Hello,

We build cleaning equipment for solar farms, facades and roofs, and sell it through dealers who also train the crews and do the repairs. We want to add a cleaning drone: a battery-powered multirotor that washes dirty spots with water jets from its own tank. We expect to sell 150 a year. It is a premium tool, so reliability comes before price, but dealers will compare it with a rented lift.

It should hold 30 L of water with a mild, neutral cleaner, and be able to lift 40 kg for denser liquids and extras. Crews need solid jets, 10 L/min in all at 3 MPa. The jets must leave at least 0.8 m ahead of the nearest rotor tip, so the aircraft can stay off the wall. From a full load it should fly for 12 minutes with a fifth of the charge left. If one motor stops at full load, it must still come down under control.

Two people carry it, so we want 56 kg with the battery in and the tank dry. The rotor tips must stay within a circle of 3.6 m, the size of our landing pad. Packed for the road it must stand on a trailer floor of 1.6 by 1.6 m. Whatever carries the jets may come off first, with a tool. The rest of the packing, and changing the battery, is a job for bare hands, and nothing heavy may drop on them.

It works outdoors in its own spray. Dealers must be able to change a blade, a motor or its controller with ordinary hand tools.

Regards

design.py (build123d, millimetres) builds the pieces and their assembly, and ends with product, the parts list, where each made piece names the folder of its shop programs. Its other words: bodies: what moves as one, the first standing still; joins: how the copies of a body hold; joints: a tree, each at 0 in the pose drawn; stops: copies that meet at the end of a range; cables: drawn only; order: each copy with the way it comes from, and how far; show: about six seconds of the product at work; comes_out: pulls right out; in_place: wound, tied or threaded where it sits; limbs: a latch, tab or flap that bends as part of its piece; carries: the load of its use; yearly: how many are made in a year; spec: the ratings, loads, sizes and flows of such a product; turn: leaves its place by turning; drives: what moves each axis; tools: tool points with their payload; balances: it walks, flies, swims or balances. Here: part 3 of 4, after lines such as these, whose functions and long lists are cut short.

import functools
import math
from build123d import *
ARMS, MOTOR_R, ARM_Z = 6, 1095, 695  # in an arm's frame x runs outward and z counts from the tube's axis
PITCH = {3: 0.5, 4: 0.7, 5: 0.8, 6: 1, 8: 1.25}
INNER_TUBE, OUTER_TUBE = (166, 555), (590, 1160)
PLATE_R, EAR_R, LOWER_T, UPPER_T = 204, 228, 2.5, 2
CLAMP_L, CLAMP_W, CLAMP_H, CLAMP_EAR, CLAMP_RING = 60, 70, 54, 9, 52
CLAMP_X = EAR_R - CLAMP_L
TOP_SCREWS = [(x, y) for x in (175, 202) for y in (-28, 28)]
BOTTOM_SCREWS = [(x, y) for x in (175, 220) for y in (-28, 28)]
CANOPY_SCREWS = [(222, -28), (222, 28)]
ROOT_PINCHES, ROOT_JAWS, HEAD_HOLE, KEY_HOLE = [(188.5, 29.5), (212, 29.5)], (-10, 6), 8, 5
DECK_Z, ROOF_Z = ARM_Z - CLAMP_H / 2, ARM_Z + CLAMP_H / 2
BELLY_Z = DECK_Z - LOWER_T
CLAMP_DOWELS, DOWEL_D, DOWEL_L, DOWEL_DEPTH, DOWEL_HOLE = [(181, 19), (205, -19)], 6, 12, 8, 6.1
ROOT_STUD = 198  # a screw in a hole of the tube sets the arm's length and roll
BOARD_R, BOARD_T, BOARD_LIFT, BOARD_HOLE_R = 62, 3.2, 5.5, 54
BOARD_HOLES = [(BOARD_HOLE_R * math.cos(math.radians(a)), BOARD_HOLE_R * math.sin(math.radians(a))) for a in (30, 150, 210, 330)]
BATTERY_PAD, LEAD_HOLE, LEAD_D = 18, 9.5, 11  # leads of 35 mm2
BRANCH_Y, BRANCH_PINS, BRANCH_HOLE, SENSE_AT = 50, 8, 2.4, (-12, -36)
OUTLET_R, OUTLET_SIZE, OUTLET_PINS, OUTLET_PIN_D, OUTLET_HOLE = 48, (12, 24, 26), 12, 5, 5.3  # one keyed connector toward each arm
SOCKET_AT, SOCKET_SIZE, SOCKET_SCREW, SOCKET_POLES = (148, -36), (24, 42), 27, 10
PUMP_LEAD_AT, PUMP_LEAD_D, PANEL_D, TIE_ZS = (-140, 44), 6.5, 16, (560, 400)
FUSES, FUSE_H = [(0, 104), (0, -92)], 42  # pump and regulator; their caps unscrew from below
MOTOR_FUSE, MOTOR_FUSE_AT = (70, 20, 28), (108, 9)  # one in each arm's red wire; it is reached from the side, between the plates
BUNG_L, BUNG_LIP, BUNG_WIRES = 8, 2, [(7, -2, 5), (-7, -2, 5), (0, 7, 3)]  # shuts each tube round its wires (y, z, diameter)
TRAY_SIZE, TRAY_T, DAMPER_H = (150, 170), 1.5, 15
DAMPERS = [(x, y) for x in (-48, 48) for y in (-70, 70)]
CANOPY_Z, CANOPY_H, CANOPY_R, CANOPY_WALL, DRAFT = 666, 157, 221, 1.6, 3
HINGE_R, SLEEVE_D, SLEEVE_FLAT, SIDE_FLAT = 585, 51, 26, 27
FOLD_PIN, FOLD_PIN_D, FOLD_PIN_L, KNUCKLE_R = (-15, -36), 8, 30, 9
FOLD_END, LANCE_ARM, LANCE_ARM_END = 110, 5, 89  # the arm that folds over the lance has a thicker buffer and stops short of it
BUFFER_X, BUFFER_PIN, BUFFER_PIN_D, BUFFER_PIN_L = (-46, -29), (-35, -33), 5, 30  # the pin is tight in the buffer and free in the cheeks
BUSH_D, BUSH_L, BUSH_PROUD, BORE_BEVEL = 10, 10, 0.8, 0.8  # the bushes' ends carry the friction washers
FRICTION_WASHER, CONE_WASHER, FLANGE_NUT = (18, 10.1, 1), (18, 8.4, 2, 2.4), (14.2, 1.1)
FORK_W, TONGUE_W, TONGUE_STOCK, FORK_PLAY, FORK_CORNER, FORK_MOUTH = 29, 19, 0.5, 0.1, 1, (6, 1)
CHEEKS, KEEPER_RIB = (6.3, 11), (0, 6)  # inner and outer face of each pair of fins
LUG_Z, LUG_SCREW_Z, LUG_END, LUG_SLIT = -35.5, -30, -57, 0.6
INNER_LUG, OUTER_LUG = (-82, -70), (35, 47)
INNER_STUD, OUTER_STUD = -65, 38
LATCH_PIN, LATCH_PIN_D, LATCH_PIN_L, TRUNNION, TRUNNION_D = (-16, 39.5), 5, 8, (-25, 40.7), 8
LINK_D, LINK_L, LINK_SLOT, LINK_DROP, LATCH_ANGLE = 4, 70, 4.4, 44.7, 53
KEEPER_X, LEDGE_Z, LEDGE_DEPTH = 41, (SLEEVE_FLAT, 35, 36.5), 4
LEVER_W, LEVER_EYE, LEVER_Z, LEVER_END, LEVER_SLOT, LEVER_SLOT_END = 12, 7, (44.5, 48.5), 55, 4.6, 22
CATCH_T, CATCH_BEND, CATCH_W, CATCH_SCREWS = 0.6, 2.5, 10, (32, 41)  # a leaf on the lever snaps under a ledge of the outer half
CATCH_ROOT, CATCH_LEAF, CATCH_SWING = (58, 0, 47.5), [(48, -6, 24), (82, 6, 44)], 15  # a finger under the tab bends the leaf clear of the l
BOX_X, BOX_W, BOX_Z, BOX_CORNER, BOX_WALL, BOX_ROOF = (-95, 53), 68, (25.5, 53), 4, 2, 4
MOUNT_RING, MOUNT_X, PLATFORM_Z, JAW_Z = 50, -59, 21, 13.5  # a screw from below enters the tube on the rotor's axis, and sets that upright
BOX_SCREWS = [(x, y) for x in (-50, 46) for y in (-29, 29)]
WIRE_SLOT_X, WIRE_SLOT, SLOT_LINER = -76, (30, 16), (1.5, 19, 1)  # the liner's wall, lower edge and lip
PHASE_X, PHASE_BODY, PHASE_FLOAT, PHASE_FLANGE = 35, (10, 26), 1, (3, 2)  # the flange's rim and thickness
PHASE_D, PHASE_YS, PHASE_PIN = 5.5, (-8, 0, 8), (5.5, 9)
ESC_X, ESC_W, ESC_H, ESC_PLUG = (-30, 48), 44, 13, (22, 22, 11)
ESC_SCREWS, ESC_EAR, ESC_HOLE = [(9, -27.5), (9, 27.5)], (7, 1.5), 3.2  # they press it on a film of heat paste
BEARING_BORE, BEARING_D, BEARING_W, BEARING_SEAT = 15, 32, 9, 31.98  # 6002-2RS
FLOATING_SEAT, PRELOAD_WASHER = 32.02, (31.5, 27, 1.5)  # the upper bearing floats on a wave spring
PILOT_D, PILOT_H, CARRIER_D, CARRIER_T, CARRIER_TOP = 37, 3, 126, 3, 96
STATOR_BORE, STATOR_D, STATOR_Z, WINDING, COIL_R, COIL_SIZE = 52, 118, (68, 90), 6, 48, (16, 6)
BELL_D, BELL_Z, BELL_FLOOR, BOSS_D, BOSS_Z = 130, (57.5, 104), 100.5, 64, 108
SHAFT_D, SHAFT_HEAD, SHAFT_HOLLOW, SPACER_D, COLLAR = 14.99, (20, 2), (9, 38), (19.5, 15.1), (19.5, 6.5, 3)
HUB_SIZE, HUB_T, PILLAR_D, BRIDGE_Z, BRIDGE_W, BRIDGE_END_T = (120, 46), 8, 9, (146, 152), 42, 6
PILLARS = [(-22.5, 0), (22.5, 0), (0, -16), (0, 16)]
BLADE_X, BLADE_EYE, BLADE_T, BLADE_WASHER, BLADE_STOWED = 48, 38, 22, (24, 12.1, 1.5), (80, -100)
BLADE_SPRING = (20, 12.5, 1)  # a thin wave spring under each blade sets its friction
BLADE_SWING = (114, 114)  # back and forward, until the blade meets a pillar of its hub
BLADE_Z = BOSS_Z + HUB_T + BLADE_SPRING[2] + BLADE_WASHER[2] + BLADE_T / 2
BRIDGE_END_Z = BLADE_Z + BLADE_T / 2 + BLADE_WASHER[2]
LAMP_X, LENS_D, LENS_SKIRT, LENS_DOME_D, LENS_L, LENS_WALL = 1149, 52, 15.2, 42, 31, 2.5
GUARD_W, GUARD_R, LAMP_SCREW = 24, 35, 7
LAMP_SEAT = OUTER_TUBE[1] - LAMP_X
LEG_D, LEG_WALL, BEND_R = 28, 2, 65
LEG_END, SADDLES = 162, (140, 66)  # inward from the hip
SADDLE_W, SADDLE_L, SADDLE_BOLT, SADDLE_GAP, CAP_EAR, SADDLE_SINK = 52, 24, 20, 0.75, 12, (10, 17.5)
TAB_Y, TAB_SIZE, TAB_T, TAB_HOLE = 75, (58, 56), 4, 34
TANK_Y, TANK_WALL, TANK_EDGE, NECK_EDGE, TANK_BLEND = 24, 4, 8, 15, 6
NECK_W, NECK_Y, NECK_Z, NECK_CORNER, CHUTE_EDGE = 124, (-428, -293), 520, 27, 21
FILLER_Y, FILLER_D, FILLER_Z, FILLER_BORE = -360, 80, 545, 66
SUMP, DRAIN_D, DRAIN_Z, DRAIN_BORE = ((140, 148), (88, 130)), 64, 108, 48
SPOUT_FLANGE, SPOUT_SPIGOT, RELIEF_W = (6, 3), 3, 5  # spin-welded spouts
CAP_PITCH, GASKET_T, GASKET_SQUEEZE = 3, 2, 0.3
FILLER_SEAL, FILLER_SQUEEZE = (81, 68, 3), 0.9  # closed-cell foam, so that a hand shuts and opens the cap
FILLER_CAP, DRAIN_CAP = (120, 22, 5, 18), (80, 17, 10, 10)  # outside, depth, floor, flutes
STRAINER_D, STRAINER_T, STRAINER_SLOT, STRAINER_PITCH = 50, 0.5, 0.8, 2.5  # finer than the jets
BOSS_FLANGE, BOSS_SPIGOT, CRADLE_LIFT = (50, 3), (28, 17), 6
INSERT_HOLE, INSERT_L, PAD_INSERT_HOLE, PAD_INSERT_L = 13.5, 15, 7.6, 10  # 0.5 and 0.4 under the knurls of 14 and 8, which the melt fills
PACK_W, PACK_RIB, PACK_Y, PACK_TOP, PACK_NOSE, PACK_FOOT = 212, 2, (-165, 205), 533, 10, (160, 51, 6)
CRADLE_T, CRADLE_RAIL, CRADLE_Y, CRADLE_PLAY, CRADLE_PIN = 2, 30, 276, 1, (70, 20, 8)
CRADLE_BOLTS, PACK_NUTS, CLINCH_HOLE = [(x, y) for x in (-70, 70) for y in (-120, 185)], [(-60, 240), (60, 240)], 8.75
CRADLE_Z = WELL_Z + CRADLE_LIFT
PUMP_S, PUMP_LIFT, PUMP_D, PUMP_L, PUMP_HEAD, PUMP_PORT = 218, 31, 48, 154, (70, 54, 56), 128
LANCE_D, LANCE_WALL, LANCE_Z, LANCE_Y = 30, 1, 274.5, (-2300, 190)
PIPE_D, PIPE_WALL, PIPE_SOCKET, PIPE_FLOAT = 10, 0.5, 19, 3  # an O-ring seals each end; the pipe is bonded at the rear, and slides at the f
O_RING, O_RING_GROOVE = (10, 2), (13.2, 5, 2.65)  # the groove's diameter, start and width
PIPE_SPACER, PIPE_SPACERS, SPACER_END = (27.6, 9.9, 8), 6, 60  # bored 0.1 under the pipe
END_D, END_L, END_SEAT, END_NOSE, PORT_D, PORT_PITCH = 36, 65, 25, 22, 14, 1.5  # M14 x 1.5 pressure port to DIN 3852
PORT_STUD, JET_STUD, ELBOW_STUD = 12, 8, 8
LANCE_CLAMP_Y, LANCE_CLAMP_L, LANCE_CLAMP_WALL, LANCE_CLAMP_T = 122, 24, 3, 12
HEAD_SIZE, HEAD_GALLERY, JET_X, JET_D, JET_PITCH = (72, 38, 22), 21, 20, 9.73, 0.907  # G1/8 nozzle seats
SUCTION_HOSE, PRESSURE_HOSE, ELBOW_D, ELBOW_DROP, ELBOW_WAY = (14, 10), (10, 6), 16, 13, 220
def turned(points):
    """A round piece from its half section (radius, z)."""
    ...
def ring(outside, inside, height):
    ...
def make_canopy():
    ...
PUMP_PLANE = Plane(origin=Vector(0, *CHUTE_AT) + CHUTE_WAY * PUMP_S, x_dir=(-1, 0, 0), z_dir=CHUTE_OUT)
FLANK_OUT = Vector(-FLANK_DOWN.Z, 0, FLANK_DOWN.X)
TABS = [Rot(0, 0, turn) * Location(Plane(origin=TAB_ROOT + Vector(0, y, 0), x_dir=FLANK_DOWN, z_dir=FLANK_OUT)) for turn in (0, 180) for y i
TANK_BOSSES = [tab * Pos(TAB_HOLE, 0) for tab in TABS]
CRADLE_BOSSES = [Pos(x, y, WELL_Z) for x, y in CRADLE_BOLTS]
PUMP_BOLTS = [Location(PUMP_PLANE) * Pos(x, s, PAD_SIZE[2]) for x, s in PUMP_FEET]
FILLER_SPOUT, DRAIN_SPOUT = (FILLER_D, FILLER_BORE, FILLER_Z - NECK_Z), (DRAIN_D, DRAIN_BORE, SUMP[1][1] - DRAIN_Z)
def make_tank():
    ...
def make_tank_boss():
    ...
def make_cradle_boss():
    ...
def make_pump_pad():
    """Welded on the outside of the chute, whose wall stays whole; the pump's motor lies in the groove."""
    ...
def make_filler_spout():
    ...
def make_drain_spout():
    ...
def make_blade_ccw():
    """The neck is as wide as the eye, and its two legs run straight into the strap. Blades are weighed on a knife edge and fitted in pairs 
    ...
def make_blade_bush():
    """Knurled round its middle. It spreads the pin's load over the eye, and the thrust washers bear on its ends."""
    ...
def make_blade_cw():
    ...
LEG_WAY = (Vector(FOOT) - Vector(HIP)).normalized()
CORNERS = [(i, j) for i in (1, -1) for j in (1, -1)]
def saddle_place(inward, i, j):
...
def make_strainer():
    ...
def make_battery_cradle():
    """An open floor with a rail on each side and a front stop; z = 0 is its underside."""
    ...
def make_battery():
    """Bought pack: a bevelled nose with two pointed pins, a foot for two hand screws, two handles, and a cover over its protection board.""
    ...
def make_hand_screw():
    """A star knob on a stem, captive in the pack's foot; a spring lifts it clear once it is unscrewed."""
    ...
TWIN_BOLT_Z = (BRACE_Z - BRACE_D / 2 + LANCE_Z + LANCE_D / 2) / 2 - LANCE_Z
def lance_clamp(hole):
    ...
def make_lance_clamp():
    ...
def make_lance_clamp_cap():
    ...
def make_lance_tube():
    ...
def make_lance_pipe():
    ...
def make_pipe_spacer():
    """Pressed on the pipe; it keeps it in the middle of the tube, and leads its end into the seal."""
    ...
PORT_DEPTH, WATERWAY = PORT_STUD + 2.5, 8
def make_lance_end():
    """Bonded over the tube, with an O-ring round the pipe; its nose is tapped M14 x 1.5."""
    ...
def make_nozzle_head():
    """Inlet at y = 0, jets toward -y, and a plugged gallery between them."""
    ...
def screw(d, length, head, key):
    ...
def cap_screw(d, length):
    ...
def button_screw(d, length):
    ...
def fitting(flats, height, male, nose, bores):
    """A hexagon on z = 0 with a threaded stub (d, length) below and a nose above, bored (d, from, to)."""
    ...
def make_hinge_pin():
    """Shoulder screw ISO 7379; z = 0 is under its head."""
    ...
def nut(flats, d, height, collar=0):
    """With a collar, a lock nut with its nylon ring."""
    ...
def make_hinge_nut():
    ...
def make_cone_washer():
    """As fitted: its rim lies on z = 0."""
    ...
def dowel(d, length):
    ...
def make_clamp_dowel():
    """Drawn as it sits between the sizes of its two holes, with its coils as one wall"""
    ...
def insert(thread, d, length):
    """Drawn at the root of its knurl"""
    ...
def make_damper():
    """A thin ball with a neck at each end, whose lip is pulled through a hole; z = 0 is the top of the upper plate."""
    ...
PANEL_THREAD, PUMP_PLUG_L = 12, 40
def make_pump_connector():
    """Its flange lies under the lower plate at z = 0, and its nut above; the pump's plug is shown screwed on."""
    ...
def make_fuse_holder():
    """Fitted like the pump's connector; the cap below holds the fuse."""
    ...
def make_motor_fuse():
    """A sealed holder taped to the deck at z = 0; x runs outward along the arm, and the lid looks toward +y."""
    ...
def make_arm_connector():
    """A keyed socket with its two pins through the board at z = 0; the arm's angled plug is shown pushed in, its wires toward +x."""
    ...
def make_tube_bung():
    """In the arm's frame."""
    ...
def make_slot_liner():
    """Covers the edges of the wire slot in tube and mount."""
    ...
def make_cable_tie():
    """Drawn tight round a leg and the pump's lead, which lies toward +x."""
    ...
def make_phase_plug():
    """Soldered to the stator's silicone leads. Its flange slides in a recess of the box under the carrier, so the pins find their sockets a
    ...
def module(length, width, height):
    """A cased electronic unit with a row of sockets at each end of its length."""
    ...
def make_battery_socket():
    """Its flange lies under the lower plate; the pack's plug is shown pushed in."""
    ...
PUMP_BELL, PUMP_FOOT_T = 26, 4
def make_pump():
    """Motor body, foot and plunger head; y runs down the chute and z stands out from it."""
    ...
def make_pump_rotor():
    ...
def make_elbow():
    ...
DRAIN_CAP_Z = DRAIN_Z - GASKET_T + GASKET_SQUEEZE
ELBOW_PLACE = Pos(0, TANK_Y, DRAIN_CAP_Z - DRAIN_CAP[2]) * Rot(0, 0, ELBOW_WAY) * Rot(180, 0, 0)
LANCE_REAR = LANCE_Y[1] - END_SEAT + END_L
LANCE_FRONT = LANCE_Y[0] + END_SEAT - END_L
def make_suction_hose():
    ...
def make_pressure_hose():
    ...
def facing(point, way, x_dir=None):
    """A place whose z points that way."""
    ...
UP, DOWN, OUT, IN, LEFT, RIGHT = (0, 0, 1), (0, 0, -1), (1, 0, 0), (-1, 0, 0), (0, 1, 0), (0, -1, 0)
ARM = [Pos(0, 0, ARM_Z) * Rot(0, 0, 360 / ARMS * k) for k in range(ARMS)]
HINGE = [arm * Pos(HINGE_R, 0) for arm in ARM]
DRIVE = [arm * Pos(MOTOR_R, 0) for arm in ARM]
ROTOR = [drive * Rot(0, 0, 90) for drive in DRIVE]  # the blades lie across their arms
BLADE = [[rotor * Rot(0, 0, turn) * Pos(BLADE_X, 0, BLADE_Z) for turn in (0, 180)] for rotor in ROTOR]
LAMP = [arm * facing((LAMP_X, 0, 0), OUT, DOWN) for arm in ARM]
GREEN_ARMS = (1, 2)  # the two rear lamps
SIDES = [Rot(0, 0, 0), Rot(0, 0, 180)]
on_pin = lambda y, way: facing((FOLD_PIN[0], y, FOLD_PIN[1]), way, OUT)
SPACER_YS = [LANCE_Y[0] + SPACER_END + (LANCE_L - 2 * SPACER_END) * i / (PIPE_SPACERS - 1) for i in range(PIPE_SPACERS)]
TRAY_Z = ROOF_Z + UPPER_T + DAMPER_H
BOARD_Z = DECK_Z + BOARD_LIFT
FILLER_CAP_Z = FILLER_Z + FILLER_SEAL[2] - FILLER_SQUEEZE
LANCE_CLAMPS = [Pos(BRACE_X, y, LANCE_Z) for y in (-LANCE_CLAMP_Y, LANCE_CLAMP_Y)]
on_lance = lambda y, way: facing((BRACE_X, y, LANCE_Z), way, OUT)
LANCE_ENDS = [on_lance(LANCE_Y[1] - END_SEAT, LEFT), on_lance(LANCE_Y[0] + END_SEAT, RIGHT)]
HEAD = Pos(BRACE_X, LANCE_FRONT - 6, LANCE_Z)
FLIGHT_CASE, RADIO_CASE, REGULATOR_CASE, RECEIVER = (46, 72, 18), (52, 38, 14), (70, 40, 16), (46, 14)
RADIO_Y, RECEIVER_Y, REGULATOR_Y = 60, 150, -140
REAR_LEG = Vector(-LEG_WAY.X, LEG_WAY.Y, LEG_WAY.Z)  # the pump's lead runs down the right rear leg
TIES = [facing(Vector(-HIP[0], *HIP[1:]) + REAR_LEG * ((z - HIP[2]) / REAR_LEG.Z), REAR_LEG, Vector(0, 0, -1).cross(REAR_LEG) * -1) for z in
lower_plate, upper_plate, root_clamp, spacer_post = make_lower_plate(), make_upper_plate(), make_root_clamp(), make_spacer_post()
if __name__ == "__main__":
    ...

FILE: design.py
    inner_tube, outer_tube, inner_hinge, outer_hinge = make_inner_tube(), make_outer_tube(), make_inner_hinge(), make_outer_hinge()
    hinge_pin, latch_lever, latch_trunnion, latch_catch = make_hinge_pin(), make_latch_lever(), make_latch_trunnion(), make_latch_catch()
    clamp_dowel, latch_pin, hinge_nut, panel_nut = make_clamp_dowel(), dowel(LATCH_PIN_D, LATCH_PIN_L), make_hinge_nut(), nut(24, PANEL_D, 8)
    friction_washer, cone_washer, preload_washer, blade_spring = ring(*FRICTION_WASHER), make_cone_washer(), ring(*PRELOAD_WASHER), ring(*BLADE_SPRING)
    buffer, buffer_pin = make_fold_buffer(), dowel(BUFFER_PIN_D, BUFFER_PIN_L)
    arm_connector, fuse_holder, motor_fuse, tube_bung, slot_liner = make_arm_connector(), make_fuse_holder(), make_motor_fuse(), make_tube_bung(), make_slot_liner()
    motor_mount, controller_box, speed_controller = make_motor_mount(), make_controller_box(), make_speed_controller()
    stator_carrier, stator, magnet_ring, motor_bell, motor_shaft, bell_spacer = make_stator_carrier(), make_stator(), make_magnet_ring(), make_motor_bell(), make_motor_shaft(), make_bell_spacer()
    bearing_spacer, phase_plug, blade_bush = make_bearing_spacer(), make_phase_plug(), make_blade_bush()
    propeller_hub, propeller_bridge, blade_ccw, blade_cw = make_propeller_hub(), make_propeller_bridge(), make_blade_ccw(), make_blade_cw()
    lamp_lens, lamp_board, skid, brace, tank_tab = make_lamp_lens(), make_lamp_board(), make_skid(), make_brace(), make_tank_tab()
    leg_saddle, leg_cap, lance_clamp, lance_clamp_cap, lance_end = make_leg_saddle(), make_leg_cap(), make_lance_clamp(), make_lance_clamp_cap(), make_lance_end()
    damper, standoff = make_damper(), ring(STANDOFF_D, 3, LOWER_T + BOARD_LIFT)
    tank_boss, cradle_boss, cable_tie, hand_screw, pipe_spacer = make_tank_boss(), make_cradle_boss(), make_cable_tie(), make_hand_screw(), make_pipe_spacer()
    tank_insert, pump_insert, o_ring = insert(8, INSERT_HOLE, INSERT_L), insert(5, PAD_INSERT_HOLE, PAD_INSERT_L), Solid.make_torus(sum(O_RING) / 2, O_RING[1] / 2)
    clinch_nut = turned([(3, -0.9), (CLINCH_HOLE / 2, -0.9), (CLINCH_HOLE / 2, 0), (5.5, 0), (5.5, 4), (3, 4)])
    inner_race, outer_race = ring(20.4, BEARING_BORE, BEARING_W), ring(BEARING_D, 20.6, BEARING_W)
    hinge_bush, blade_washer, blade_pin, shaft_collar = ring(BUSH_D, FOLD_PIN_D, BUSH_L), ring(*BLADE_WASHER), make_blade_pin(), make_shaft_collar()
    button = {size: button_screw(*size) for size in ((3, 4), (3, 6), (3, 8), (3, 10), (4, 6), (4, 10), (4, 12), (5, 12), (5, 16), (6, 12), (8, 16))}
    cap = {size: cap_screw(*size) for size in ((4, 16), (4, 20), (4, 25), (4, 50), (LINK_D, LINK_L), (5, 20), (6, 12))}
    lamp_screw = screw(2.9, 6.5, [(2.75, 0), (2.75, 1.4), (1.8, 2.4)], 2)
    jet = fitting(14, 6, (JET_D, JET_STUD), (10, 8), [(5, -JET_STUD, 10), (1.2, 10, 14)])
    tube_plug = turned([(0, 0), (LEG_D / 2 - 3, 0), (LEG_D / 2 - 3, -12), (LEG_D / 2 - LEG_WALL, -11), (LEG_D / 2 - LEG_WALL, 0), (LEG_D / 2, 0), (LEG_D / 2, 3, 2), (0, 3)])
    receiver = turned([(0, 0), (RECEIVER[0] / 2, 0), (RECEIVER[0] / 2, RECEIVER[1], 6), (0, RECEIVER[1])])
    assembly = Compound(children=[
        Pos(0, 0, BELLY_Z) * lower_plate,  # Lower plate-1
        Pos(0, 0, ROOF_Z) * upper_plate,  # Upper plate-1
        Pos(0, 0, CANOPY_Z) * make_canopy(),  # Canopy-1
        *[arm * root_clamp for arm in ARM],  # Root clamp
        *[arm * Pos(*p, z) * clamp_dowel for arm in ARM for p in CLAMP_DOWELS for z in (DOWEL_DEPTH - CLAMP_H / 2 - DOWEL_L, CLAMP_H / 2 - DOWEL_DEPTH)],  # Clamp dowel
        *[arm * facing((ROOT_STUD, -SIDE_FLAT, 0), RIGHT) * button[4, 6] for arm in ARM],  # Root stud
        *[arm * facing((*p, BELLY_Z - ARM_Z), DOWN) * button[4, 10] for arm in ARM for p in BOTTOM_SCREWS],  # Lower plate screw
        *[arm * Pos(*p, CLAMP_H / 2 + UPPER_T) * button[4, 10] for arm in ARM for p in TOP_SCREWS],  # Upper plate screw
        *[arm * Pos(*p, ROOT_JAWS[1]) * cap[4, 16] for arm in ARM for p in ROOT_PINCHES],  # Root pinch screw
        *[arm * Pos(*p, CLAMP_H / 2 + UPPER_T + CANOPY_WALL) * button[3, 10] for arm in ARM for p in CANOPY_SCREWS],  # Canopy screw
        *[Pos(*p, DECK_Z) * spacer_post for p in POSTS],  # Spacer post
        *[Pos(*p, ROOF_Z + UPPER_T) * button[5, 12] for p in POSTS],  # Post screw
        *[facing((*p, BELLY_Z), DOWN) * button[5, 12] for p in FREE_POSTS],  # Post foot screw
        Pos(0, 0, BOARD_Z) * make_power_board(),  # Power board-1
        Pos(0, 0, DECK_Z) * make_board_tray(),  # Board tray-1
        Pos(0, 0, DECK_Z) * make_potting(),  # Potting-1
        *[arm * Pos(OUTLET_R, 0, BOARD_Z + BOARD_T - ARM_Z) * arm_connector for arm in ARM],  # Arm connector
        *[arm * Pos(*MOTOR_FUSE_AT, -CLAMP_H / 2) * motor_fuse for arm in ARM],  # Motor fuse

        *[Pos(*p, BELLY_Z) * standoff for p in BOARD_HOLES],  # Board standoff
        *[Pos(*p, BOARD_Z + BOARD_T) * button[3, 8] for p in BOARD_HOLES],  # Board screw
        Pos(*SOCKET_AT, BELLY_Z) * make_battery_socket(),  # Battery connector-1
        *[Pos(*p, DECK_Z) * button[3, 8] for p in SOCKET_HOLES],  # Connector screw
        Pos(*PUMP_LEAD_AT, BELLY_Z) * make_pump_connector(),  # Pump connector-1
        Pos(*FUSES[0], BELLY_Z) * fuse_holder,  # Pump fuse-1
        Pos(*FUSES[1], BELLY_Z) * fuse_holder,  # Regulator fuse-1
        *[Pos(*p, DECK_Z) * panel_nut for p in (PUMP_LEAD_AT, *FUSES)],  # Panel nut
        *[place * cable_tie for place in TIES],  # Cable tie
        Pos(0, REGULATOR_Y, DECK_Z) * module(*REGULATOR_CASE),  # Regulator-1
        *[Pos(*p, ROOF_Z + UPPER_T) * damper for p in DAMPERS],  # Damper
        Pos(0, 0, TRAY_Z) * make_avionics_tray(),  # Avionics tray-1
        Pos(0, 0, TRAY_Z + TRAY_T) * module(*FLIGHT_CASE),  # Flight controller-1
        Pos(0, RADIO_Y, TRAY_Z + TRAY_T) * module(*RADIO_CASE),  # Radio-1
        *[Pos(0, y, ROOF_Z + UPPER_T) * receiver for y in (-RECEIVER_Y, RECEIVER_Y)],  # Satellite receiver
        *[arm * inner_tube for arm in ARM],  # Inner tube
        *[arm * tube_bung for arm in ARM],  # Tube bung
        *[arm * outer_tube for arm in ARM],  # Outer tube
        *[hinge * inner_hinge for hinge in HINGE],  # Inner hinge
        *[hinge * outer_hinge for hinge in HINGE],  # Outer hinge
        *[hinge * on_pin(s * (TONGUE_W / 2 + BUSH_PROUD), (0, -s, 0)) * hinge_bush for hinge in HINGE for s in (-1, 1)],  # Hinge bush
        *[hinge * on_pin(s * TONGUE_W / 2, (0, s, 0)) * friction_washer for hinge in HINGE for s in (-1, 1)],  # Friction washer
        *[hinge * on_pin(-FORK_W / 2, RIGHT) * hinge_pin for hinge in HINGE],  # Hinge pin
        *[hinge * on_pin(FORK_W / 2, LEFT) * cone_washer for hinge in HINGE],  # Hinge spring washer
        *[hinge * on_pin(FORK_W / 2 + CONE_WASHER[3], LEFT) * hinge_nut for hinge in HINGE],  # Hinge nut
        *[hinge * buffer for k, hinge in enumerate(HINGE) if k != LANCE_ARM],  # Fold buffer
        HINGE[LANCE_ARM] * make_thick_fold_buffer(),  # Thick fold buffer-1
        *[hinge * facing((BUFFER_PIN[0], -BUFFER_PIN_L / 2, BUFFER_PIN[1]), LEFT) * buffer_pin for hinge in HINGE],  # Buffer pin
        *[hinge * facing((x, -TONGUE_W / 2, LUG_SCREW_Z), RIGHT) * cap[4, 20] for hinge in HINGE for x in INNER_LUG],  # Inner pinch screw
        *[hinge * facing((x, -TONGUE_W / 2, LUG_SCREW_Z), RIGHT) * cap[4, 20] for hinge in HINGE for x in OUTER_LUG],  # Outer pinch screw
        *[hinge * facing((x, -SIDE_FLAT, 0), RIGHT) * button[4, 6] for hinge in HINGE for x in (INNER_STUD, OUTER_STUD)],  # Tube screw
        *[hinge * latch_lever for hinge in HINGE],  # Latch lever
        *[hinge * facing((TRUNNION[0], 0, TRUNNION[1]), LEFT, OUT) * latch_trunnion for hinge in HINGE],  # Latch trunnion
        *[hinge * facing((KEEPER_X + 0.05, 0, TRUNNION[1]), OUT) * cap[LINK_D, LINK_L] for hinge in HINGE],  # Latch link
        *[hinge * latch_catch for hinge in HINGE],  # Latch catch
        *[hinge * Pos(x, 0, LEVER_Z[1] + CATCH_T) * button[3, 4] for hinge in HINGE for x in CATCH_SCREWS],  # Catch screw
        *[hinge * facing((LATCH_PIN[0], s * CHEEKS[1], LATCH_PIN[1]), (0, -s, 0)) * latch_pin for hinge in HINGE for s in (-1, 1)],  # Latch pin
        *[drive * motor_mount for drive in DRIVE],  # Motor mount
        *[drive * facing((0, 0, -SIDE_FLAT), DOWN) * button[4, 6] for drive in DRIVE],  # Mount stud
        *[drive * slot_liner for drive in DRIVE],  # Slot liner
        *[drive * controller_box for drive in DRIVE],  # Controller box
        *[drive * speed_controller for drive in DRIVE],  # Speed controller
        *[drive * Pos(*p, BOX_Z[0] + ESC_EAR[1]) * button[3, 6] for drive in DRIVE for p in ESC_SCREWS],  # Controller screw
        *[drive * facing((x, y, PLATFORM_Z), DOWN) * cap[4, 16] for drive in DRIVE for x, y in BOX_SCREWS if y < 0],  # Box screw
        *[drive * facing((x, y, JAW_Z), DOWN) * cap[4, 25] for drive in DRIVE for x, y in BOX_SCREWS if y > 0],  # Mount pinch screw
        *[drive * stator_carrier for drive in DRIVE],  # Stator carrier
        *[drive * facing((*p, BOX_Z[1] - BOX_ROOF), DOWN) * button[4, 12] for drive in DRIVE for p in MOTOR_SCREWS],  # Motor screw
        *[drive * phase_plug for drive in DRIVE],  # Phase plug
        *[drive * stator for drive in DRIVE],  # Stator
        *[drive * Pos(0, 0, z) * outer_race for drive in DRIVE for z in BEARING_Z],  # Bearing outer ring
        *[drive * Pos(0, 0, z) * inner_race for drive in DRIVE for z in BEARING_Z],  # Bearing inner ring
        *[drive * Pos(0, 0, PRELOAD_Z) * preload_washer for drive in DRIVE],  # Bearing spring
        *[rotor * motor_bell for rotor in ROTOR],  # Motor bell
        *[rotor * magnet_ring for rotor in ROTOR],  # Magnet ring
        *[rotor * motor_shaft for rotor in ROTOR],  # Motor shaft
        *[rotor * Pos(0, 0, CARRIER_TOP) * bell_spacer for rotor in ROTOR],  # Bell spacer
        *[rotor * Pos(0, 0, BEARING_Z[0] + BEARING_W) * bearing_spacer for rotor in ROTOR],  # Bearing spacer
        *[rotor * facing((0, 0, BEARING_Z[0]), DOWN) * shaft_collar for rotor in ROTOR],  # Shaft collar
        *[rotor * facing((0, 0, BEARING_Z[0] - COLLAR[2]), DOWN) * cap[6, 12] for rotor in ROTOR],  # Shaft screw
        *[rotor * propeller_hub for rotor in ROTOR],  # Propeller hub
        *[rotor * propeller_bridge for rotor in ROTOR],  # Propeller bridge
        *[rotor * Pos(*p, BRIDGE_Z[1]) * cap[4, 50] for rotor in ROTOR for p in PILLARS],  # Propeller screw
        *[place * blade_ccw for pair in BLADE[0::2] for place in pair],  # Blade CCW
        *[place * blade_cw for pair in BLADE[1::2] for place in pair],  # Blade CW
        *[place * blade_bush for pair in BLADE for place in pair],  # Blade bush
        *[place * Pos(0, 0, z) * blade_washer for pair in BLADE for place in pair for z in (-BLADE_T / 2 - BLADE_WASHER[2], BLADE_T / 2)],  # Blade washer
        *[place * Pos(0, 0, BOSS_Z + HUB_T - BLADE_Z) * blade_spring for pair in BLADE for place in pair],  # Blade spring
        *[place * Pos(0, 0, -BLADE_Z) * blade_pin for pair in BLADE for place in pair],  # Blade pin
        *[place * Pos(0, 0, BRIDGE_END_Z + BRIDGE_END_T - BLADE_Z) * button[6, 12] for pair in BLADE for place in pair],  # Blade bolt
        *[lamp * lamp_lens for k, lamp in enumerate(LAMP) if k not in GREEN_ARMS],  # Red lens
        *[LAMP[k] * lamp_lens for k in GREEN_ARMS],  # Green lens
        *[lamp * Pos(0, 0, LAMP_SEAT) * lamp_board for lamp in LAMP],  # Lamp board
        *[lamp * facing((LENS_D / 2 - 0.1, 0, LAMP_SCREW), OUT) * lamp_screw for lamp in LAMP],  # Lamp screw
        *[side * skid for side in SIDES],  # Skid
        *[side * brace for side in SIDES],  # Brace
        *[tab * Pos(0, 0, BOSS_FLANGE[1]) * tank_tab for tab in TABS],  # Tank tab
        *[place * leg_saddle for place in LEG_CLAMPS],  # Leg saddle
        *[place * leg_cap for place in LEG_CLAMPS],  # Leg cap
        *[Pos(*p, DECK_Z) * button[5, 12] for p in SADDLE_SCREWS],  # Saddle screw
        *[place * facing((0, 0, SADDLE_SINK[1]), DOWN) * button[5, 16] for place in LEG_CLAMPS],  # Saddle post screw
        *[bolt * facing((0, 0, -CAP_EAR), DOWN) * cap[5, 20] for bolt in CLAMP_BOLTS],  # Leg cap screw
        *[saddle_place(LEG_END, i, j) * facing((0, 0, 0), OUT) * tube_plug for i, j in CORNERS],  # Tube plug
        Pos(0, 0, 0) * make_tank(),  # Tank-1
        Pos(0, FILLER_Y, NECK_Z) * make_filler_spout(),  # Filler spout-1
        facing((0, TANK_Y, SUMP[1][1]), DOWN) * make_drain_spout(),  # Drain spout-1
        Location(PUMP_PLANE) * make_pump_pad(),  # Pump pad-1
        *[place * pump_insert for place in PUMP_BOLTS],  # Pump insert
        *[place * cradle_boss for place in CRADLE_BOSSES],  # Cradle boss
        *[place * Pos(0, 0, CRADLE_LIFT) * tank_insert for place in CRADLE_BOSSES],  # Cradle insert
        *[place * tank_boss for place in TANK_BOSSES],  # Tank boss
        *[place * Pos(0, 0, BOSS_FLANGE[1]) * tank_insert for place in TANK_BOSSES],  # Tank insert
        *[place * Pos(0, 0, BOSS_FLANGE[1] + TAB_T) * button[8, 16] for place in TANK_BOSSES],  # Tank screw
        Pos(0, FILLER_Y, FILLER_CAP_Z) * make_filler_cap(),  # Filler cap-1
        Pos(0, FILLER_Y, FILLER_CAP_Z - FILLER_SEAL[2]) * make_filler_gasket(),  # Filler gasket-1
        facing((0, TANK_Y, DRAIN_CAP_Z), DOWN) * make_drain_cap(),  # Drain cap-1
        Pos(0, TANK_Y, DRAIN_CAP_Z) * make_drain_gasket(),  # Drain gasket-1
        Pos(0, TANK_Y, DRAIN_CAP_Z - STRAINER_T) * make_strainer(),  # Strainer-1
        ELBOW_PLACE * make_elbow(),  # Outlet elbow-1
        Location(PUMP_PLANE) * make_pump(),  # Pump-1
        Location(PUMP_PLANE) * facing((0, 0, PUMP_LIFT), LEFT) * make_pump_rotor(),  # Pump rotor-1
        *[place * Pos(0, 0, PUMP_FOOT_T) * button[5, 12] for place in PUMP_BOLTS],  # Pump screw
        Pos(0, 0, 0) * make_suction_hose(),  # Suction hose-1
        Pos(0, 0, 0) * make_pressure_hose(),  # Pressure hose-1
        Pos(0, 0, CRADLE_Z) * make_battery_cradle(),  # Battery cradle-1
        *[Pos(*p, CRADLE_Z + CRADLE_T) * button[8, 16] for p in CRADLE_BOLTS],  # Cradle screw
        *[facing((*p, CRADLE_Z), DOWN) * clinch_nut for p in PACK_NUTS],  # Cradle nut
        Pos(0, 0, 0) * make_battery(),  # Battery-1
        *[Pos(*p, CRADLE_Z + CRADLE_T + PACK_FOOT[2]) * hand_screw for p in PACK_NUTS],  # Battery screw
        *[place * Rot(0, 0, 180) * lance_clamp for place in LANCE_CLAMPS],  # Lance clamp
        *[place * lance_clamp_cap for place in LANCE_CLAMPS],  # Lance clamp cap
        *[place * facing((LANCE_CLAMP_T, 0, TWIN_BOLT_Z), OUT) * cap[5, 20] for place in LANCE_CLAMPS],  # Lance clamp screw
        on_lance(LANCE_Y[0], LEFT) * make_lance_tube(),  # Lance tube-1
        on_lance(LANCE_Y[0] - PIPE_SOCKET + PIPE_FLOAT, LEFT) * make_lance_pipe(),  # Lance pipe-1
        *[on_lance(y + PIPE_SPACER[2] / 2, RIGHT) * pipe_spacer for y in SPACER_YS],  # Pipe spacer
        *[place * lance_end for place in LANCE_ENDS],  # Lance end
        *[place * Pos(0, 0, END_SEAT + O_RING_GROOVE[1] + O_RING_GROOVE[2] / 2) * o_ring for place in LANCE_ENDS],  # Pipe seal
        on_lance(LANCE_REAR, LEFT) * fitting(19, 6, (PORT_D, PORT_STUD), (15, 14), [(PRESSURE_HOSE[1], -PORT_STUD, 6), (PRESSURE_HOSE[0], 6, 20)]),  # Hose union-1
        on_lance(LANCE_FRONT, RIGHT) * fitting(19, 6, (PORT_D, PORT_STUD), (PORT_D, PORT_STUD), [(WATERWAY, -PORT_STUD, PORT_STUD + 6)]),  # Head nipple-1
        HEAD * make_nozzle_head(),  # Nozzle head-1
        *[HEAD * facing((x, -HEAD_SIZE[1], 0), RIGHT) * jet for x in (-JET_X, JET_X)],  # Jet
        HEAD * facing((HEAD_SIZE[0] / 2, -HEAD_GALLERY, 0), OUT) * fitting(14, 5, (JET_D, JET_STUD), None, None),  # Gallery plug-1
    ])


# ================================================================ how it goes together and moves
def point(place, *p):
    return [round(v, 3) for v in (place * Pos(*p)).position]


def heading(place, way):
    return [round(v, 5) for v in (place * Pos(*way)).position - place.position]


def named(piece, *numbers):
    return [f"{piece}-{n}" for n in numbers]


def of_arm(piece, k, each=1):
    return named(piece, *range(k * each + 1, (k + 1) * each + 1))


def put(copies, way=None, travel=30, place=Pos()):
    step = {"put": [copies] if isinstance(copies, str) else copies}
    return {**step, "from": heading(place, tuple(way)), "travel": travel} if way else step


def thread(male, d, pitch, start, end):
    return {"male": male, "d": d, "pitch": pitch, "from": list(start), "to": list(end)}


def made(folder, material, finish, **more):
    return {"folder": folder, "material": material, "finish": finish, **more}


def bought(name, material, finish, grams, **more):
    return {"bought": name, "material": material, "finish": finish, "grams": grams, **more}


def standard(name):
    return {"bought": name, "finish": "#303030 paint"} if name.startswith(("ISO4762", "ISO7380")) else {"bought": name}


def lens_of(k):
    return f"Green lens-{GREEN_ARMS.index(k) + 1}" if k in GREEN_ARMS else f"Red lens-{k + 1 - sum(g < k for g in GREEN_ARMS)}"


def blades_of(k):
    return of_arm("Blade CW" if k % 2 else "Blade CCW", k // 2, 2)


def buffer_of(k):
    return "Thick fold buffer-1" if k == LANCE_ARM else f"Fold buffer-{k + 1 - (k > LANCE_ARM)}"


def fold_end(k):
    return LANCE_ARM_END if k == LANCE_ARM else FOLD_END


def arm_bodies(k):
    n, own = k + 1, lambda counts: [c for piece, each in counts.items() for c in of_arm(piece, k, each)]
    return {
        f"arm {n}": [*own({"Outer tube": 1, "Outer hinge": 1, "Hinge bush": 2, "Friction washer": 2, "Outer pinch screw": 2, "Motor mount": 1, "Mount stud": 1, "Slot liner": 1, "Controller box": 1, "Speed controller": 1,
                           "Controller screw": 2, "Box screw": 2, "Mount pinch screw": 2, "Stator carrier": 1, "Motor screw": 4, "Phase plug": 1, "Stator": 1, "Bearing outer ring": 2, "Bearing spring": 1, "Lamp board": 1, "Lamp screw": 1}),
                     f"Tube screw-{2 * n}", lens_of(k)],
        f"latch {n}": own({"Latch lever": 1, "Latch catch": 1, "Catch screw": 2}),
        f"link {n}": own({"Latch trunnion": 1, "Latch link": 1}),
        f"rotor {n}": own({"Motor bell": 1, "Magnet ring": 1, "Motor shaft": 1, "Bell spacer": 1, "Bearing spacer": 1, "Shaft collar": 1, "Shaft screw": 1, "Bearing inner ring": 2, "Propeller hub": 1, "Propeller bridge": 1,
                           "Propeller screw": 4, "Blade washer": 4, "Blade spring": 2, "Blade pin": 2, "Blade bolt": 2}),
        **{f"blade {n}{side}": [blade, bush] for side, blade, bush in zip("ab", blades_of(k), of_arm("Blade bush", k, 2))}}


def stowed(k):
    """Both blades lie along their arm, a little askew to clear the lance."""
    return {f"blade {k + 1}{side}": angle for side, angle in zip("ab", BLADE_STOWED)}


def arm_joints(k):
    n, hinge, (less, more) = k + 1, HINGE[k], BLADE_SWING[::-1 if k % 2 else 1]
    return [
        {"name": f"latch {n}", "type": "hinge", "on": "frame", "moves": f"latch {n}", "at": point(hinge, LATCH_PIN[0], 0, LATCH_PIN[1]), "axis": heading(hinge, RIGHT), "range": [0, LATCH_ANGLE],
         "after": {f"catch {n}": CATCH_SWING}, "holds_by": [f"Latch catch-{n}", f"Outer hinge-{n}"]},
        {"name": f"link {n}", "type": "hinge", "on": f"latch {n}", "moves": f"link {n}", "at": point(hinge, TRUNNION[0], 0, TRUNNION[1]), "axis": heading(hinge, LEFT), "range": [0, LINK_DROP],
         "after": {f"latch {n}": LATCH_ANGLE}},
        {"name": f"fold {n}", "type": "hinge", "on": "frame", "moves": f"arm {n}", "at": point(hinge, FOLD_PIN[0], 0, FOLD_PIN[1]), "axis": heading(hinge, LEFT), "range": [0, fold_end(k)],
         "after": {f"latch {n}": LATCH_ANGLE, **stowed(k)}, "holds_by": [f"Latch link-{n}", f"Outer hinge-{n}"]},
        {"name": f"rotor {n}", "type": "hinge", "on": f"arm {n}", "moves": f"rotor {n}", "at": point(ROTOR[k], 0, 0, sum(STATOR_Z) / 2), "axis": list(UP)},
        *({"name": f"blade {n}{side}", "type": "hinge", "on": f"rotor {n}", "moves": f"blade {n}{side}", "at": point(place, 0, 0, 0), "axis": list(UP), "range": [-less, more], "holds_by": [washer, bush]}
          for side, place, bush, washer in zip("ab", BLADE[k], of_arm("Blade bush", k, 2), of_arm("Blade washer", k, 4)[1::2]))]


def arm_joins(k):
    pairs = [("Root clamp", "Inner tube", "clamp"), ("Inner hinge", "Inner tube", "clamp"), ("Outer hinge", "Outer tube", "clamp"), ("Motor mount", "Outer tube", "clamp"),
             ("Tube bung", "Inner tube", "press"), ("Slot liner", "Motor mount", "glue"),
             ("Stator", "Stator carrier", "glue"), ("Magnet ring", "Motor bell", "glue"), ("Motor shaft", "Motor bell", "press"),
             ("Shaft screw", "Motor shaft", "glue"), ("Latch link", "Latch trunnion", "glue")]  # thread locker, as on every other screw in metal
    several = [("Hinge bush", 2, "Outer hinge", "press"), ("Blade pin", 2, "Propeller hub", "press"), ("Clamp dowel", 4, "Root clamp", "press"),
               ("Latch pin", 2, "Inner hinge", "press")]  # their grooved half bites in the cheek; the grooves are not drawn
    n = k + 1
    return [*([f"{a}-{n}", f"{b}-{n}", how] for a, b, how in pairs), *([c, f"{b}-{n}", how] for a, each, b, how in several for c in of_arm(a, k, each)), [f"Lamp board-{n}", lens_of(k), "glue"],
            [f"Bearing outer ring-{2 * n - 1}", f"Stator carrier-{n}", "press"], [f"Buffer pin-{n}", buffer_of(k), "press"], [f"Arm connector-{n}", "Power board-1", "solder"],
            *([blade, bush, "overmould"] for blade, bush in zip(blades_of(k), of_arm("Blade bush", k, 2)))]


def arm_steps(k):
    n, arm = k + 1, ARM[k]
    one, many = lambda piece: f"{piece}-{n}", lambda piece, each: of_arm(piece, k, each)
    go = lambda copies, way, travel=30: put(copies, way, travel, arm)
    bearings = list(zip(many("Bearing outer ring", 2), many("Bearing inner ring", 2)))
    return [
        {"group": f"bell {n}", "steps": [put(one("Motor bell")), go(one("Magnet ring"), DOWN, 45), go(one("Motor shaft"), UP, 70), go(one("Bell spacer"), DOWN, 60)]},
        {"group": f"motor {n}", "steps": [put(one("Stator carrier")), go(list(bearings[0]), DOWN, 15), go(one("Bearing spacer"), UP, 45), go(one("Bearing spring"), UP, 15), go(list(bearings[1]), UP, 15),
                                          go(one("Stator"), UP, 45), go(one("Phase plug"), DOWN), go(f"@bell {n}", UP, 60), go(one("Shaft collar"), DOWN, 10), go(one("Shaft screw"), DOWN, 20)]},
        {"group": f"drive {n}", "steps": [put(one("Controller box")), go(f"@motor {n}", UP, 40), go(many("Motor screw", 4), DOWN, 45)]},
        {"group": f"lamp {n}", "steps": [put(lens_of(k)), go(one("Lamp board"), IN, 20)]},
        {"group": f"outer arm {n}", "steps": [put(one("Outer hinge")), *(go(copy, way, 10) for piece in ("Hinge bush", "Friction washer") for copy, way in zip(many(piece, 2), (RIGHT, LEFT))), go(one("Outer tube"), OUT, 60),
                                              go(f"Tube screw-{2 * n}", RIGHT, 12), go(many("Outer pinch screw", 2), RIGHT), go(one("Motor mount"), OUT, 170), go(one("Mount stud"), DOWN, 12), go(one("Slot liner"), UP, 12),
                                              go(one("Speed controller"), UP), go(many("Controller screw", 2), UP, 12), go(f"@drive {n}", UP), go(many("Box screw", 2) + many("Mount pinch screw", 2), DOWN, 70), go(f"@lamp {n}", OUT, 30), go(one("Lamp screw"), DOWN, 20)]},
        {"group": f"lever {n}", "steps": [put(one("Latch lever")), go(one("Latch trunnion"), RIGHT, 15), go(one("Latch link"), OUT, 90)]},
        {"group": f"whole arm {n}", "steps": [put(one("Inner hinge")), go(buffer_of(k), DOWN, 25), go(one("Buffer pin"), RIGHT, 35), go(one("Inner tube"), IN, 70), go(f"Tube screw-{2 * n - 1}", RIGHT, 12), go(many("Inner pinch screw", 2), RIGHT, 45),
                                              go(f"@outer arm {n}", OUT), go(one("Hinge pin"), RIGHT, 45), go(one("Hinge spring washer"), LEFT, 15), go(one("Hinge nut"), LEFT, 15), go(f"@lever {n}", UP),
                                              *(go(copy, way, 12) for copy, way in zip(many("Latch pin", 2), (RIGHT, LEFT))), go(one("Latch catch"), OUT, 40), go(many("Catch screw", 2), UP, 10), go(one("Tube bung"), IN, 12)]},
        go(f"@whole arm {n}", OUT, 70), go(one("Root stud"), RIGHT, 12), go(many("Root pinch screw", 2), UP, 60)]


def propeller_steps(k):
    washers, names = of_arm("Blade washer", k, 4), [f"bushed blade {k + 1}{side}" for side in "ab"]
    moulded = [{"group": name, "steps": [put(bush), put(blade, UP)]} for name, blade, bush in zip(names, blades_of(k), of_arm("Blade bush", k, 2))]
    return [*moulded, {"group": f"hub {k + 1}", "steps": [put(of_arm("Propeller hub", k)), put(of_arm("Blade pin", k, 2), DOWN, 45)]}, put(f"@hub {k + 1}", UP),
            put(of_arm("Blade spring", k, 2), UP), put(washers[0::2], UP), *(put(f"@{name}", UP, 45) for name in names), put(washers[1::2], UP), put(of_arm("Propeller bridge", k), UP),
            put(of_arm("Propeller screw", k, 4) + of_arm("Blade bolt", k, 2), UP, 50)]


def gear_steps(i):
    side = SIDES[i]
    return {"group": f"gear {i + 1}", "steps": [put(f"Skid-{i + 1}"), put(f"Brace-{i + 1}", (LEG_WAY.X, 0, LEG_WAY.Z), 90, side), put(of_arm("Tank tab", i, 2), -FLANK_OUT, 20, side),
                                                *(put(f"Tube plug-{n + 1}", OUT, 15, saddle_place(LEG_END, *CORNERS[n])) for n in (2 * i, 2 * i + 1))]}


def every(piece, count):
    return named(piece, *range(1, count + 1))


def cable(d, finish, *through):
    """through: body, place, point, direction."""
    return {"d": d, "finish": finish, "through": [[body, point(place, *p), heading(place, way)] for body, place, p, way in through]}


WORLD, RED, BLACK, WHITE = Pos(), "#c0281e plastic", "black plastic", "#d6d6d6 plastic"
SLACK_R, SLACK_PITCH, CONDUIT_D, CONDUIT_X = 14, 100, 16, (HINGE_R - 95, HINGE_R + 50)


def arm_cables(k):
    arm, drive, body = ARM[k], DRIVE[k], f"arm {k + 1}"
    plug_x, plug_z, side = ESC_X[0] - ESC_PLUG[0], BOX_Z[0] + ESC_H - ESC_PLUG[2] / 2, 1 if k in (0, 1, 5) else -1
    socket_y = 12 * (0, 1, 1, 0, -1, -1)[k]
    outlet = lambda s: ("frame", arm, (OUTLET_R + OUTLET_SIZE[0] / 2 - 0.5, s * OUTLET_PINS / 2, 0), OUT)
    at_fuse = lambda s: ("frame", arm, (MOTOR_FUSE_AT[0] + s * (MOTOR_FUSE[0] / 2 - 0.5), *BUNG_WIRES[0][:2]), OUT)

    def outward(bung, y, z):
        """Three loose turns in the inner tube give 90 mm of slack; folding takes 75, and the stiff conduit pushes it back."""
        turns = [Vector(0, y, z).normalized().rotate(Axis.X, 90 * i) * SLACK_R for i in range(1, 12)]
        slack = [("frame", arm, (CLAMP_X + 45 + SLACK_PITCH * i / 4, p.Y, p.Z), tuple((Vector(SLACK_PITCH / 2 / math.pi, -p.Z, p.Y)).normalized())) for i, p in enumerate(turns)]
        return [*(("frame", arm, (INNER_TUBE[0] + x, *bung[:2]), OUT) for x in (-BUNG_LIP, BUNG_L)), *slack, ("frame", arm, (CONDUIT_X[0], y, z), OUT), (body, arm, (CONDUIT_X[1], y, z), OUT),
                (body, drive, (WIRE_SLOT_X - 45, y, z - 6), OUT), (body, drive, (WIRE_SLOT_X - z, y, 22), (1, 0, 1)), (body, drive, (plug_x, y, plug_z + z / 2), OUT)]

    return [
        # the red wire runs through the motor's fuse
        cable(BUNG_WIRES[0][2], RED, outlet(1), at_fuse(-1)),
        cable(BUNG_WIRES[0][2], RED, at_fuse(1), *outward(BUNG_WIRES[0], 2.7, -2)),
        cable(BUNG_WIRES[1][2], BLACK, outlet(-1), *outward(BUNG_WIRES[1], -2.7, -2)),
        cable(3, "grey plastic", ("frame", WORLD, (side * (FLIGHT_CASE[0] / 2 - 3), socket_y, TRAY_Z + TRAY_T + 9), (side, 0, 0)), ("frame", WORLD, (side * 44, socket_y, TRAY_Z - 12), DOWN),
              ("frame", arm, (100, 0, 10), OUT), *outward(BUNG_WIRES[2], 0, 4)),
        # a corrugated conduit round the three, fast in the outer tube and free to slide in the inner one
        cable(CONDUIT_D, BLACK, ("frame", arm, (CONDUIT_X[0], 0, 0), OUT), (body, arm, (CONDUIT_X[1], 0, 0), OUT)),
        *(cable(PHASE_D, BLACK, (body, drive, (PHASE_X, y, BOX_Z[1]), UP), (body, drive, (COIL_R - COIL_SIZE[0] / 2, y, STATOR_Z[0] - WINDING / 2), (1, 0, 1))) for y in PHASE_YS),
        cable(2, "grey plastic", (body, drive, (plug_x, 0, plug_z - 3), IN), (body, drive, (WIRE_SLOT_X + 10, 0, 20), DOWN), (body, drive, (WIRE_SLOT_X + 30, 0, 4), OUT), (body, arm, (OUTER_TUBE[1], 0, 0), OUT))]


def frame_cable(d, finish, *through):
    return cable(d, finish, *(("frame", WORLD, p, way) for p, way in through))


MODULE_Z, RECEIVER_Z, BOARD_TOP = TRAY_Z + TRAY_T + 8, ROOF_Z + UPPER_T + 5, BOARD_Z + BOARD_T
FUSE_Z, FUSE_R, PUMP_PINS_Z = BELLY_Z + FUSE_H - 4, PANEL_D / 2 - 2, BELLY_Z + PANEL_THREAD + 4
HUB_CABLES = [
    *(frame_cable(LEAD_D, colour, ((x, PACK_Y[1] + 1, z), LEFT), ((x + 38, 268, z - 4), OUT), ((x + 78, 190, z - 6), RIGHT), ((SOCKET_AT[0] + y / 2, 80 - y, 490 + y / 2), RIGHT), ((SOCKET_AT[0], SOCKET_AT[1] + y, 590), UP),
                  ((SOCKET_AT[0], SOCKET_AT[1] + y, BELLY_Z - 38), UP)) for colour, x, y, z in ((RED, 66, SOCKET_POLES - 3, 506), (BLACK, 52, 3 - SOCKET_POLES, 492))),

    frame_cable(LEAD_D, RED, ((SOCKET_AT[0], SOCKET_AT[1] + SOCKET_POLES, BELLY_Z + 14), UP), ((113, -17, 715), (-1, 0.2, 0)), ((54, -6, 715), (-1, 0.15, 0)), ((BATTERY_PAD, 0, BOARD_TOP), DOWN)),
    frame_cable(LEAD_D, BLACK, ((SOCKET_AT[0], SOCKET_AT[1] - SOCKET_POLES, BELLY_Z + 14), UP), ((113, -37, 715), (-1, 0.25, 0)), ((80, -29, 715), (-1, 0.25, 0)), ((22, -12, 715), (-1, 0.3, 0)), ((-BATTERY_PAD, 0, BOARD_TOP), DOWN)),
    # the pump's branch: board, fuse, connector, and from its plug down the right rear leg
    frame_cable(3.5, RED, ((BRANCH_PINS / 2, BRANCH_Y, BOARD_TOP), UP), ((2, 72, FUSE_Z), LEFT), ((0, FUSES[0][1] - FUSE_R, FUSE_Z), LEFT)),
    frame_cable(3.5, RED, ((-FUSE_R, FUSES[0][1], FUSE_Z), IN), ((-60, 86, 712), (-1, -0.5, 0)), ((-118, 58, 708), (-1, -0.5, -0.3)), ((PUMP_LEAD_AT[0], PUMP_LEAD_AT[1] + 3, PUMP_PINS_Z), DOWN)),
    frame_cable(3.5, BLACK, ((-BRANCH_PINS / 2, BRANCH_Y, BOARD_TOP), UP), ((-26, 56, 710), IN), ((-80, 32, 710), (-1, -0.1, 0)), ((-118, 35, 706), (-1, 0.2, -0.3)), ((PUMP_LEAD_AT[0], PUMP_LEAD_AT[1] - 3, PUMP_PINS_Z), DOWN)),
    frame_cable(3, "grey plastic", ((3 - FLIGHT_CASE[0] / 2, 12, MODULE_Z + 1), IN), ((-42, 20, TRAY_Z - 8), DOWN), ((-70, 22, 716), IN), ((-122, 28, 714), (-1, 0.4, -0.2)), ((PUMP_LEAD_AT[0] - 3, PUMP_LEAD_AT[1], PUMP_PINS_Z), DOWN)),
    frame_cable(PUMP_LEAD_D, BLACK, ((*PUMP_LEAD_AT, BELLY_Z - PUMP_PLUG_L), DOWN),
                *((point(tie, (LEG_D + PUMP_LEAD_D) / 2, 0, 0), tuple(REAR_LEG)) for tie in TIES),
                ((-268, 196, 345), (0.6, -0.6, -0.6)), ((-212, 150, 278), (0.6, -0.5, -0.7)), ((-156, -30, 208), (0.1, -1, -0.1)), ((-128, -132, 204), (0.6, -1, 0)), ((-70, -204, 218), (0.8, -1, 0.3)), (tuple(PUMP_PLANE.from_local_coords((PUMP_D / 2 + 1, 64, PUMP_LIFT))), OUT)),
    # the regulator's branch
    frame_cable(2.5, RED, ((BRANCH_PINS / 2, -BRANCH_Y, BOARD_TOP), UP), ((2, -68, FUSE_Z), RIGHT), ((0, FUSES[1][1] + FUSE_R, FUSE_Z), RIGHT)),
    frame_cable(2.5, RED, ((FUSE_R, FUSES[1][1], FUSE_Z), OUT), ((22, -100, 690), (0, -0.3, -1)), ((22, REGULATOR_Y + REGULATOR_CASE[1] / 2, DECK_Z + 9), RIGHT)),
    frame_cable(2.5, BLACK, ((-BRANCH_PINS / 2, -BRANCH_Y, BOARD_TOP), UP), ((-14, -70, 692), (-0.4, -1, 0)), ((-22, REGULATOR_Y + REGULATOR_CASE[1] / 2, DECK_Z + 9), RIGHT)),
    frame_cable(3, "grey plastic", ((REGULATOR_CASE[0] / 2 - 3, REGULATOR_Y + 6, DECK_Z + 8), OUT), ((44, -118, 698), (0, 0.6, 1)), ((38, -60, 713), LEFT), ((42, -28, TRAY_Z - 8), UP), ((FLIGHT_CASE[0] / 2 - 3, -24, MODULE_Z + 1), IN)),
    frame_cable(3, "grey plastic", ((3 - FLIGHT_CASE[0] / 2, 24, MODULE_Z + 1), IN), ((-44, 39, MODULE_Z), LEFT), ((3 - RADIO_CASE[0] / 2, RADIO_Y - 6, MODULE_Z - 1), OUT)),
    frame_cable(3, "grey plastic", ((FLIGHT_CASE[0] / 2 - 3, 24, MODULE_Z + 1), OUT), ((62, 8, MODULE_Z + 8), RIGHT), ((40, -56, MODULE_Z + 2), (-0.6, -1, 0)), ((14, -95, MODULE_Z - 4), RIGHT), ((0, RECEIVER[0] / 2 - RECEIVER_Y, RECEIVER_Z), RIGHT)),
    frame_cable(3, "grey plastic", ((RECEIVER[0] / 2, -RECEIVER_Y, RECEIVER_Z), OUT), ((100, -70, RECEIVER_Z), LEFT), ((100, 70, RECEIVER_Z), LEFT), ((RECEIVER[0] / 2, RECEIVER_Y, RECEIVER_Z), IN)),
    frame_cable(3, "grey plastic", ((3 - FLIGHT_CASE[0] / 2, -24, MODULE_Z + 1), IN), ((-44, -24, TRAY_Z - 12), DOWN), ((*SENSE_AT, BOARD_TOP), DOWN)),
]

AL, AL7, STEEL, EPDM = "aluminium 6061-T6", "aluminium 7075-T6", "stainless steel 303", "rubber EPDM"
DARK, GREY, CARBON, POWDER_BLACK = "#1e1e20 anodised", "#3c3c3f anodised", "#2c2c2e anodised", "#1e1e20 paint"
MOTOR = "frameless brushless outrunner motor 118 x 22, 36 slots, 42 poles, 95 rpm/V, 66 V, 150 A peak"
PUMP = "plunger pump with brushless motor 66 V 750 W, 10 L/min at 3 MPa, with driver, bypass valve and anti-drip valve"
tapped = lambda d, start, end: thread(False, d, PITCH[d], start, end)
stub = lambda d, pitch, length: thread(True, d, pitch, (0, 0, 0), (0, 0, -length))
spout_thread = lambda d, bore, length: thread(True, d, CAP_PITCH, (0, 0, length), (0, 0, SPOUT_FLANGE[1] + RELIEF_W))
panel_thread = thread(True, PANEL_D, 1.5, (0, 0, 0), (0, 0, PANEL_THREAD))
everywhere = lambda make: [item for k in range(ARMS) for item in make(k)]
ALL_ARMS = range(1, ARMS + 1)

product = {
    "name": "Cleaning hexacopter with 30 L tank and spot lance",
    "yearly": 150,
    "pieces": {
        "Lower plate": made("lower_plate", AL7, CARBON), "Upper plate": made("upper_plate", AL7, CARBON), "Avionics tray": made("avionics_tray", AL7, CARBON),
        "Canopy": made("canopy", "ASA", "#b5332a plastic"), "Root clamp": made("root_clamp", AL, GREY), "Spacer post": made("spacer_post", AL, DARK),
        "Power board": made("power_board", "FR4", "green"), "Board tray": made("board_tray", "PA12", BLACK), "Lamp board": made("lamp_board", "FR4", "white"),
        "Inner tube": made("inner_tube", AL7, CARBON), "Outer tube": made("outer_tube", AL7, CARBON),
        "Inner hinge": made("inner_hinge", AL, CARBON), "Outer hinge": made("outer_hinge", AL, CARBON),
        "Fold buffer": made("fold_buffer", "acetal (POM)", BLACK), "Thick fold buffer": made("thick_fold_buffer", "acetal (POM)", BLACK),
        "Latch lever": made("latch_lever", AL7, GREY), "Latch trunnion": made("latch_trunnion", STEEL, "stainless steel"),
        "Latch catch": made("latch_catch", "stainless spring steel 301", "stainless steel", flexible=True),
        "Motor mount": made("motor_mount", AL, CARBON), "Controller box": made("controller_box", AL, GREY), "Stator carrier": made("stator_carrier", AL, DARK),
        "Motor bell": made("motor_bell", AL, DARK), "Motor shaft": made("motor_shaft", STEEL, "stainless steel"), "Bell spacer": made("bell_spacer", AL, "aluminium"),
        "Bearing spacer": made("bearing_spacer", AL, "aluminium"), "Shaft collar": made("shaft_collar", STEEL, "stainless steel"), "Blade pin": made("blade_pin", STEEL, "stainless steel"),
        "Propeller hub": made("propeller_hub", AL7, DARK), "Propeller bridge": made("propeller_bridge", AL7, DARK),
        "Blade CCW": made("blade_ccw", "PA6-GF30", BLACK), "Blade CW": made("blade_cw", "PA6-GF30", BLACK),
        "Blade bush": made("blade_bush", AL, GREY),
        "Red lens": made("lamp_lens", "PC", "#a01c14 plastic"), "Green lens": made("lamp_lens", "PC", "#2f6b34 plastic"),
        "Skid": made("skid", AL, POWDER_BLACK), "Brace": made("brace", AL, POWDER_BLACK), "Tank tab": made("tank_tab", AL, POWDER_BLACK),
        "Leg saddle": made("leg_saddle", AL, DARK), "Leg cap": made("leg_cap", AL, DARK),
        "Tank": made("tank", "HDPE", WHITE), "Tank boss": made("tank_boss", "HDPE", WHITE), "Cradle boss": made("cradle_boss", "HDPE", WHITE), "Pump pad": made("pump_pad", "HDPE", WHITE),
        "Filler spout": made("filler_spout", "HDPE", WHITE, threads=[spout_thread(*FILLER_SPOUT)]),
        "Drain spout": made("drain_spout", "HDPE", WHITE, threads=[spout_thread(*DRAIN_SPOUT)]),
        "Filler cap": made("filler_cap", "PP", "#b5332a plastic", threads=[thread(False, FILLER_D, CAP_PITCH, (0, 0, -FILLER_CAP[1]), (0, 0, -RELIEF_W))]),
        "Drain cap": made("drain_cap", "PP", WHITE, threads=[thread(False, DRAIN_D, CAP_PITCH, (0, 0, -DRAIN_CAP[1]), (0, 0, -RELIEF_W))]),
        "Filler gasket": made("filler_gasket", "foam", "black rubber"),  # closed-cell EPDM
        "Drain gasket": made("drain_gasket", EPDM, "black rubber"), "Strainer": made("strainer", "stainless steel 304", "stainless steel"),
        "Battery cradle": made("battery_cradle", "aluminium 5052-H32", DARK),
        "Lance clamp": made("lance_clamp", AL, DARK), "Lance clamp cap": made("lance_clamp_cap", AL, DARK), "Lance tube": made("lance_tube", AL7, "#4a4a4d anodised"),
        "Lance pipe": made("lance_pipe", "stainless steel 304", "stainless steel"), "Pipe spacer": made("pipe_spacer", "acetal (POM)", WHITE), "Lance end": made("lance_end", AL, GREY), "Nozzle head": made("nozzle_head", AL, GREY),
        "Stator": bought(MOTOR, "electrical steel", "copper", 780),
        "Magnet ring": bought(MOTOR, "steel", "steel", 232),
        "Speed controller": bought("potted field-oriented motor controller 18S 66 V, 100 A, 150 A peak, with sealed sockets, current report and a step-down converter to 12 V for the lamp", "aluminium", BLACK, 150),
        "Flight controller": bought("flight controller 12 V 5 W with two inertial sensors and barometer, case and plugs IP65", "aluminium", GREY, 110),
        "Radio": bought("radio link receiver 5 V 3 W, IP65", "ABS", BLACK, 45), "Satellite receiver": bought("four-constellation satellite receiver 5 V 1 W with antenna, one of a pair that gives the heading", "ABS", BLACK, 35),
        "Regulator": bought("potted step-down regulator 80 V to 12 V 5 A", "aluminium", "aluminium", 70),
        "Battery connector": bought("sealed anti-spark battery connector for 35 mm2 leads, 100 V, 350 A, 600 A for 30 s, panel socket with plug", "PA6", "#3c3c3f plastic", 130,
                                    threads=[tapped(3, (0, s * SOCKET_SCREW, 0), (0, s * SOCKET_SCREW, -6)) for s in (-1, 1)]),
        "Battery": bought("lithium battery pack 18S 66.6 V 60 Ah with protection board, current sensor, fuse, thermistor and two handles", "ABS", "#38383a plastic", 27000),
        "Pump": bought(PUMP, "aluminium", GREY, 780), "Pump rotor": bought(PUMP, "steel", "#8c8c8e paint", 120),
        "Suction hose": bought("polyurethane tube 14 x 10", "TPU", BLACK, 32, tube=SUCTION_HOSE[0]),
        "Pressure hose": bought("braided pressure hose 10 x 6, 10 MPa", EPDM, "#8c8c8e plastic", 60, tube=PRESSURE_HOSE[0]),
        "Outlet elbow": bought("push-in swivel elbow M16 x 1.5 for 14 mm hose, with seal", "acetal (POM)", BLACK, 14, threads=[stub(ELBOW_D, PORT_PITCH, ELBOW_STUD)]),
        "Hose union": bought("hose union M14 x 1.5 for 10 mm hose, with seal", "stainless steel 304", "stainless steel", 30, threads=[stub(PORT_D, PORT_PITCH, PORT_STUD)]),
        "Head nipple": bought("double nipple M14 x 1.5, with seals", "stainless steel 304", "stainless steel", 26, threads=[stub(PORT_D, PORT_PITCH, PORT_STUD), thread(True, PORT_D, PORT_PITCH, (0, 0, 6), (0, 0, PORT_STUD + 6))]),
        "Jet": bought("solid jet nozzle G1/8, 1.2 mm, with seal", "stainless steel 304", "stainless steel", 13, threads=[stub(JET_D, JET_PITCH, JET_STUD)]),
        "Gallery plug": bought("screw plug G1/8, with seal", "stainless steel 304", "stainless steel", 9, threads=[stub(JET_D, JET_PITCH, JET_STUD)]),
        **{piece: bought("heat-set insert M8 x 15, 14 over its knurl, for a 13.5 hole", "brass", "brass", 12, threads=[tapped(8, (0, 0, 0), (0, 0, -INSERT_L))]) for piece in ("Tank insert", "Cradle insert")},
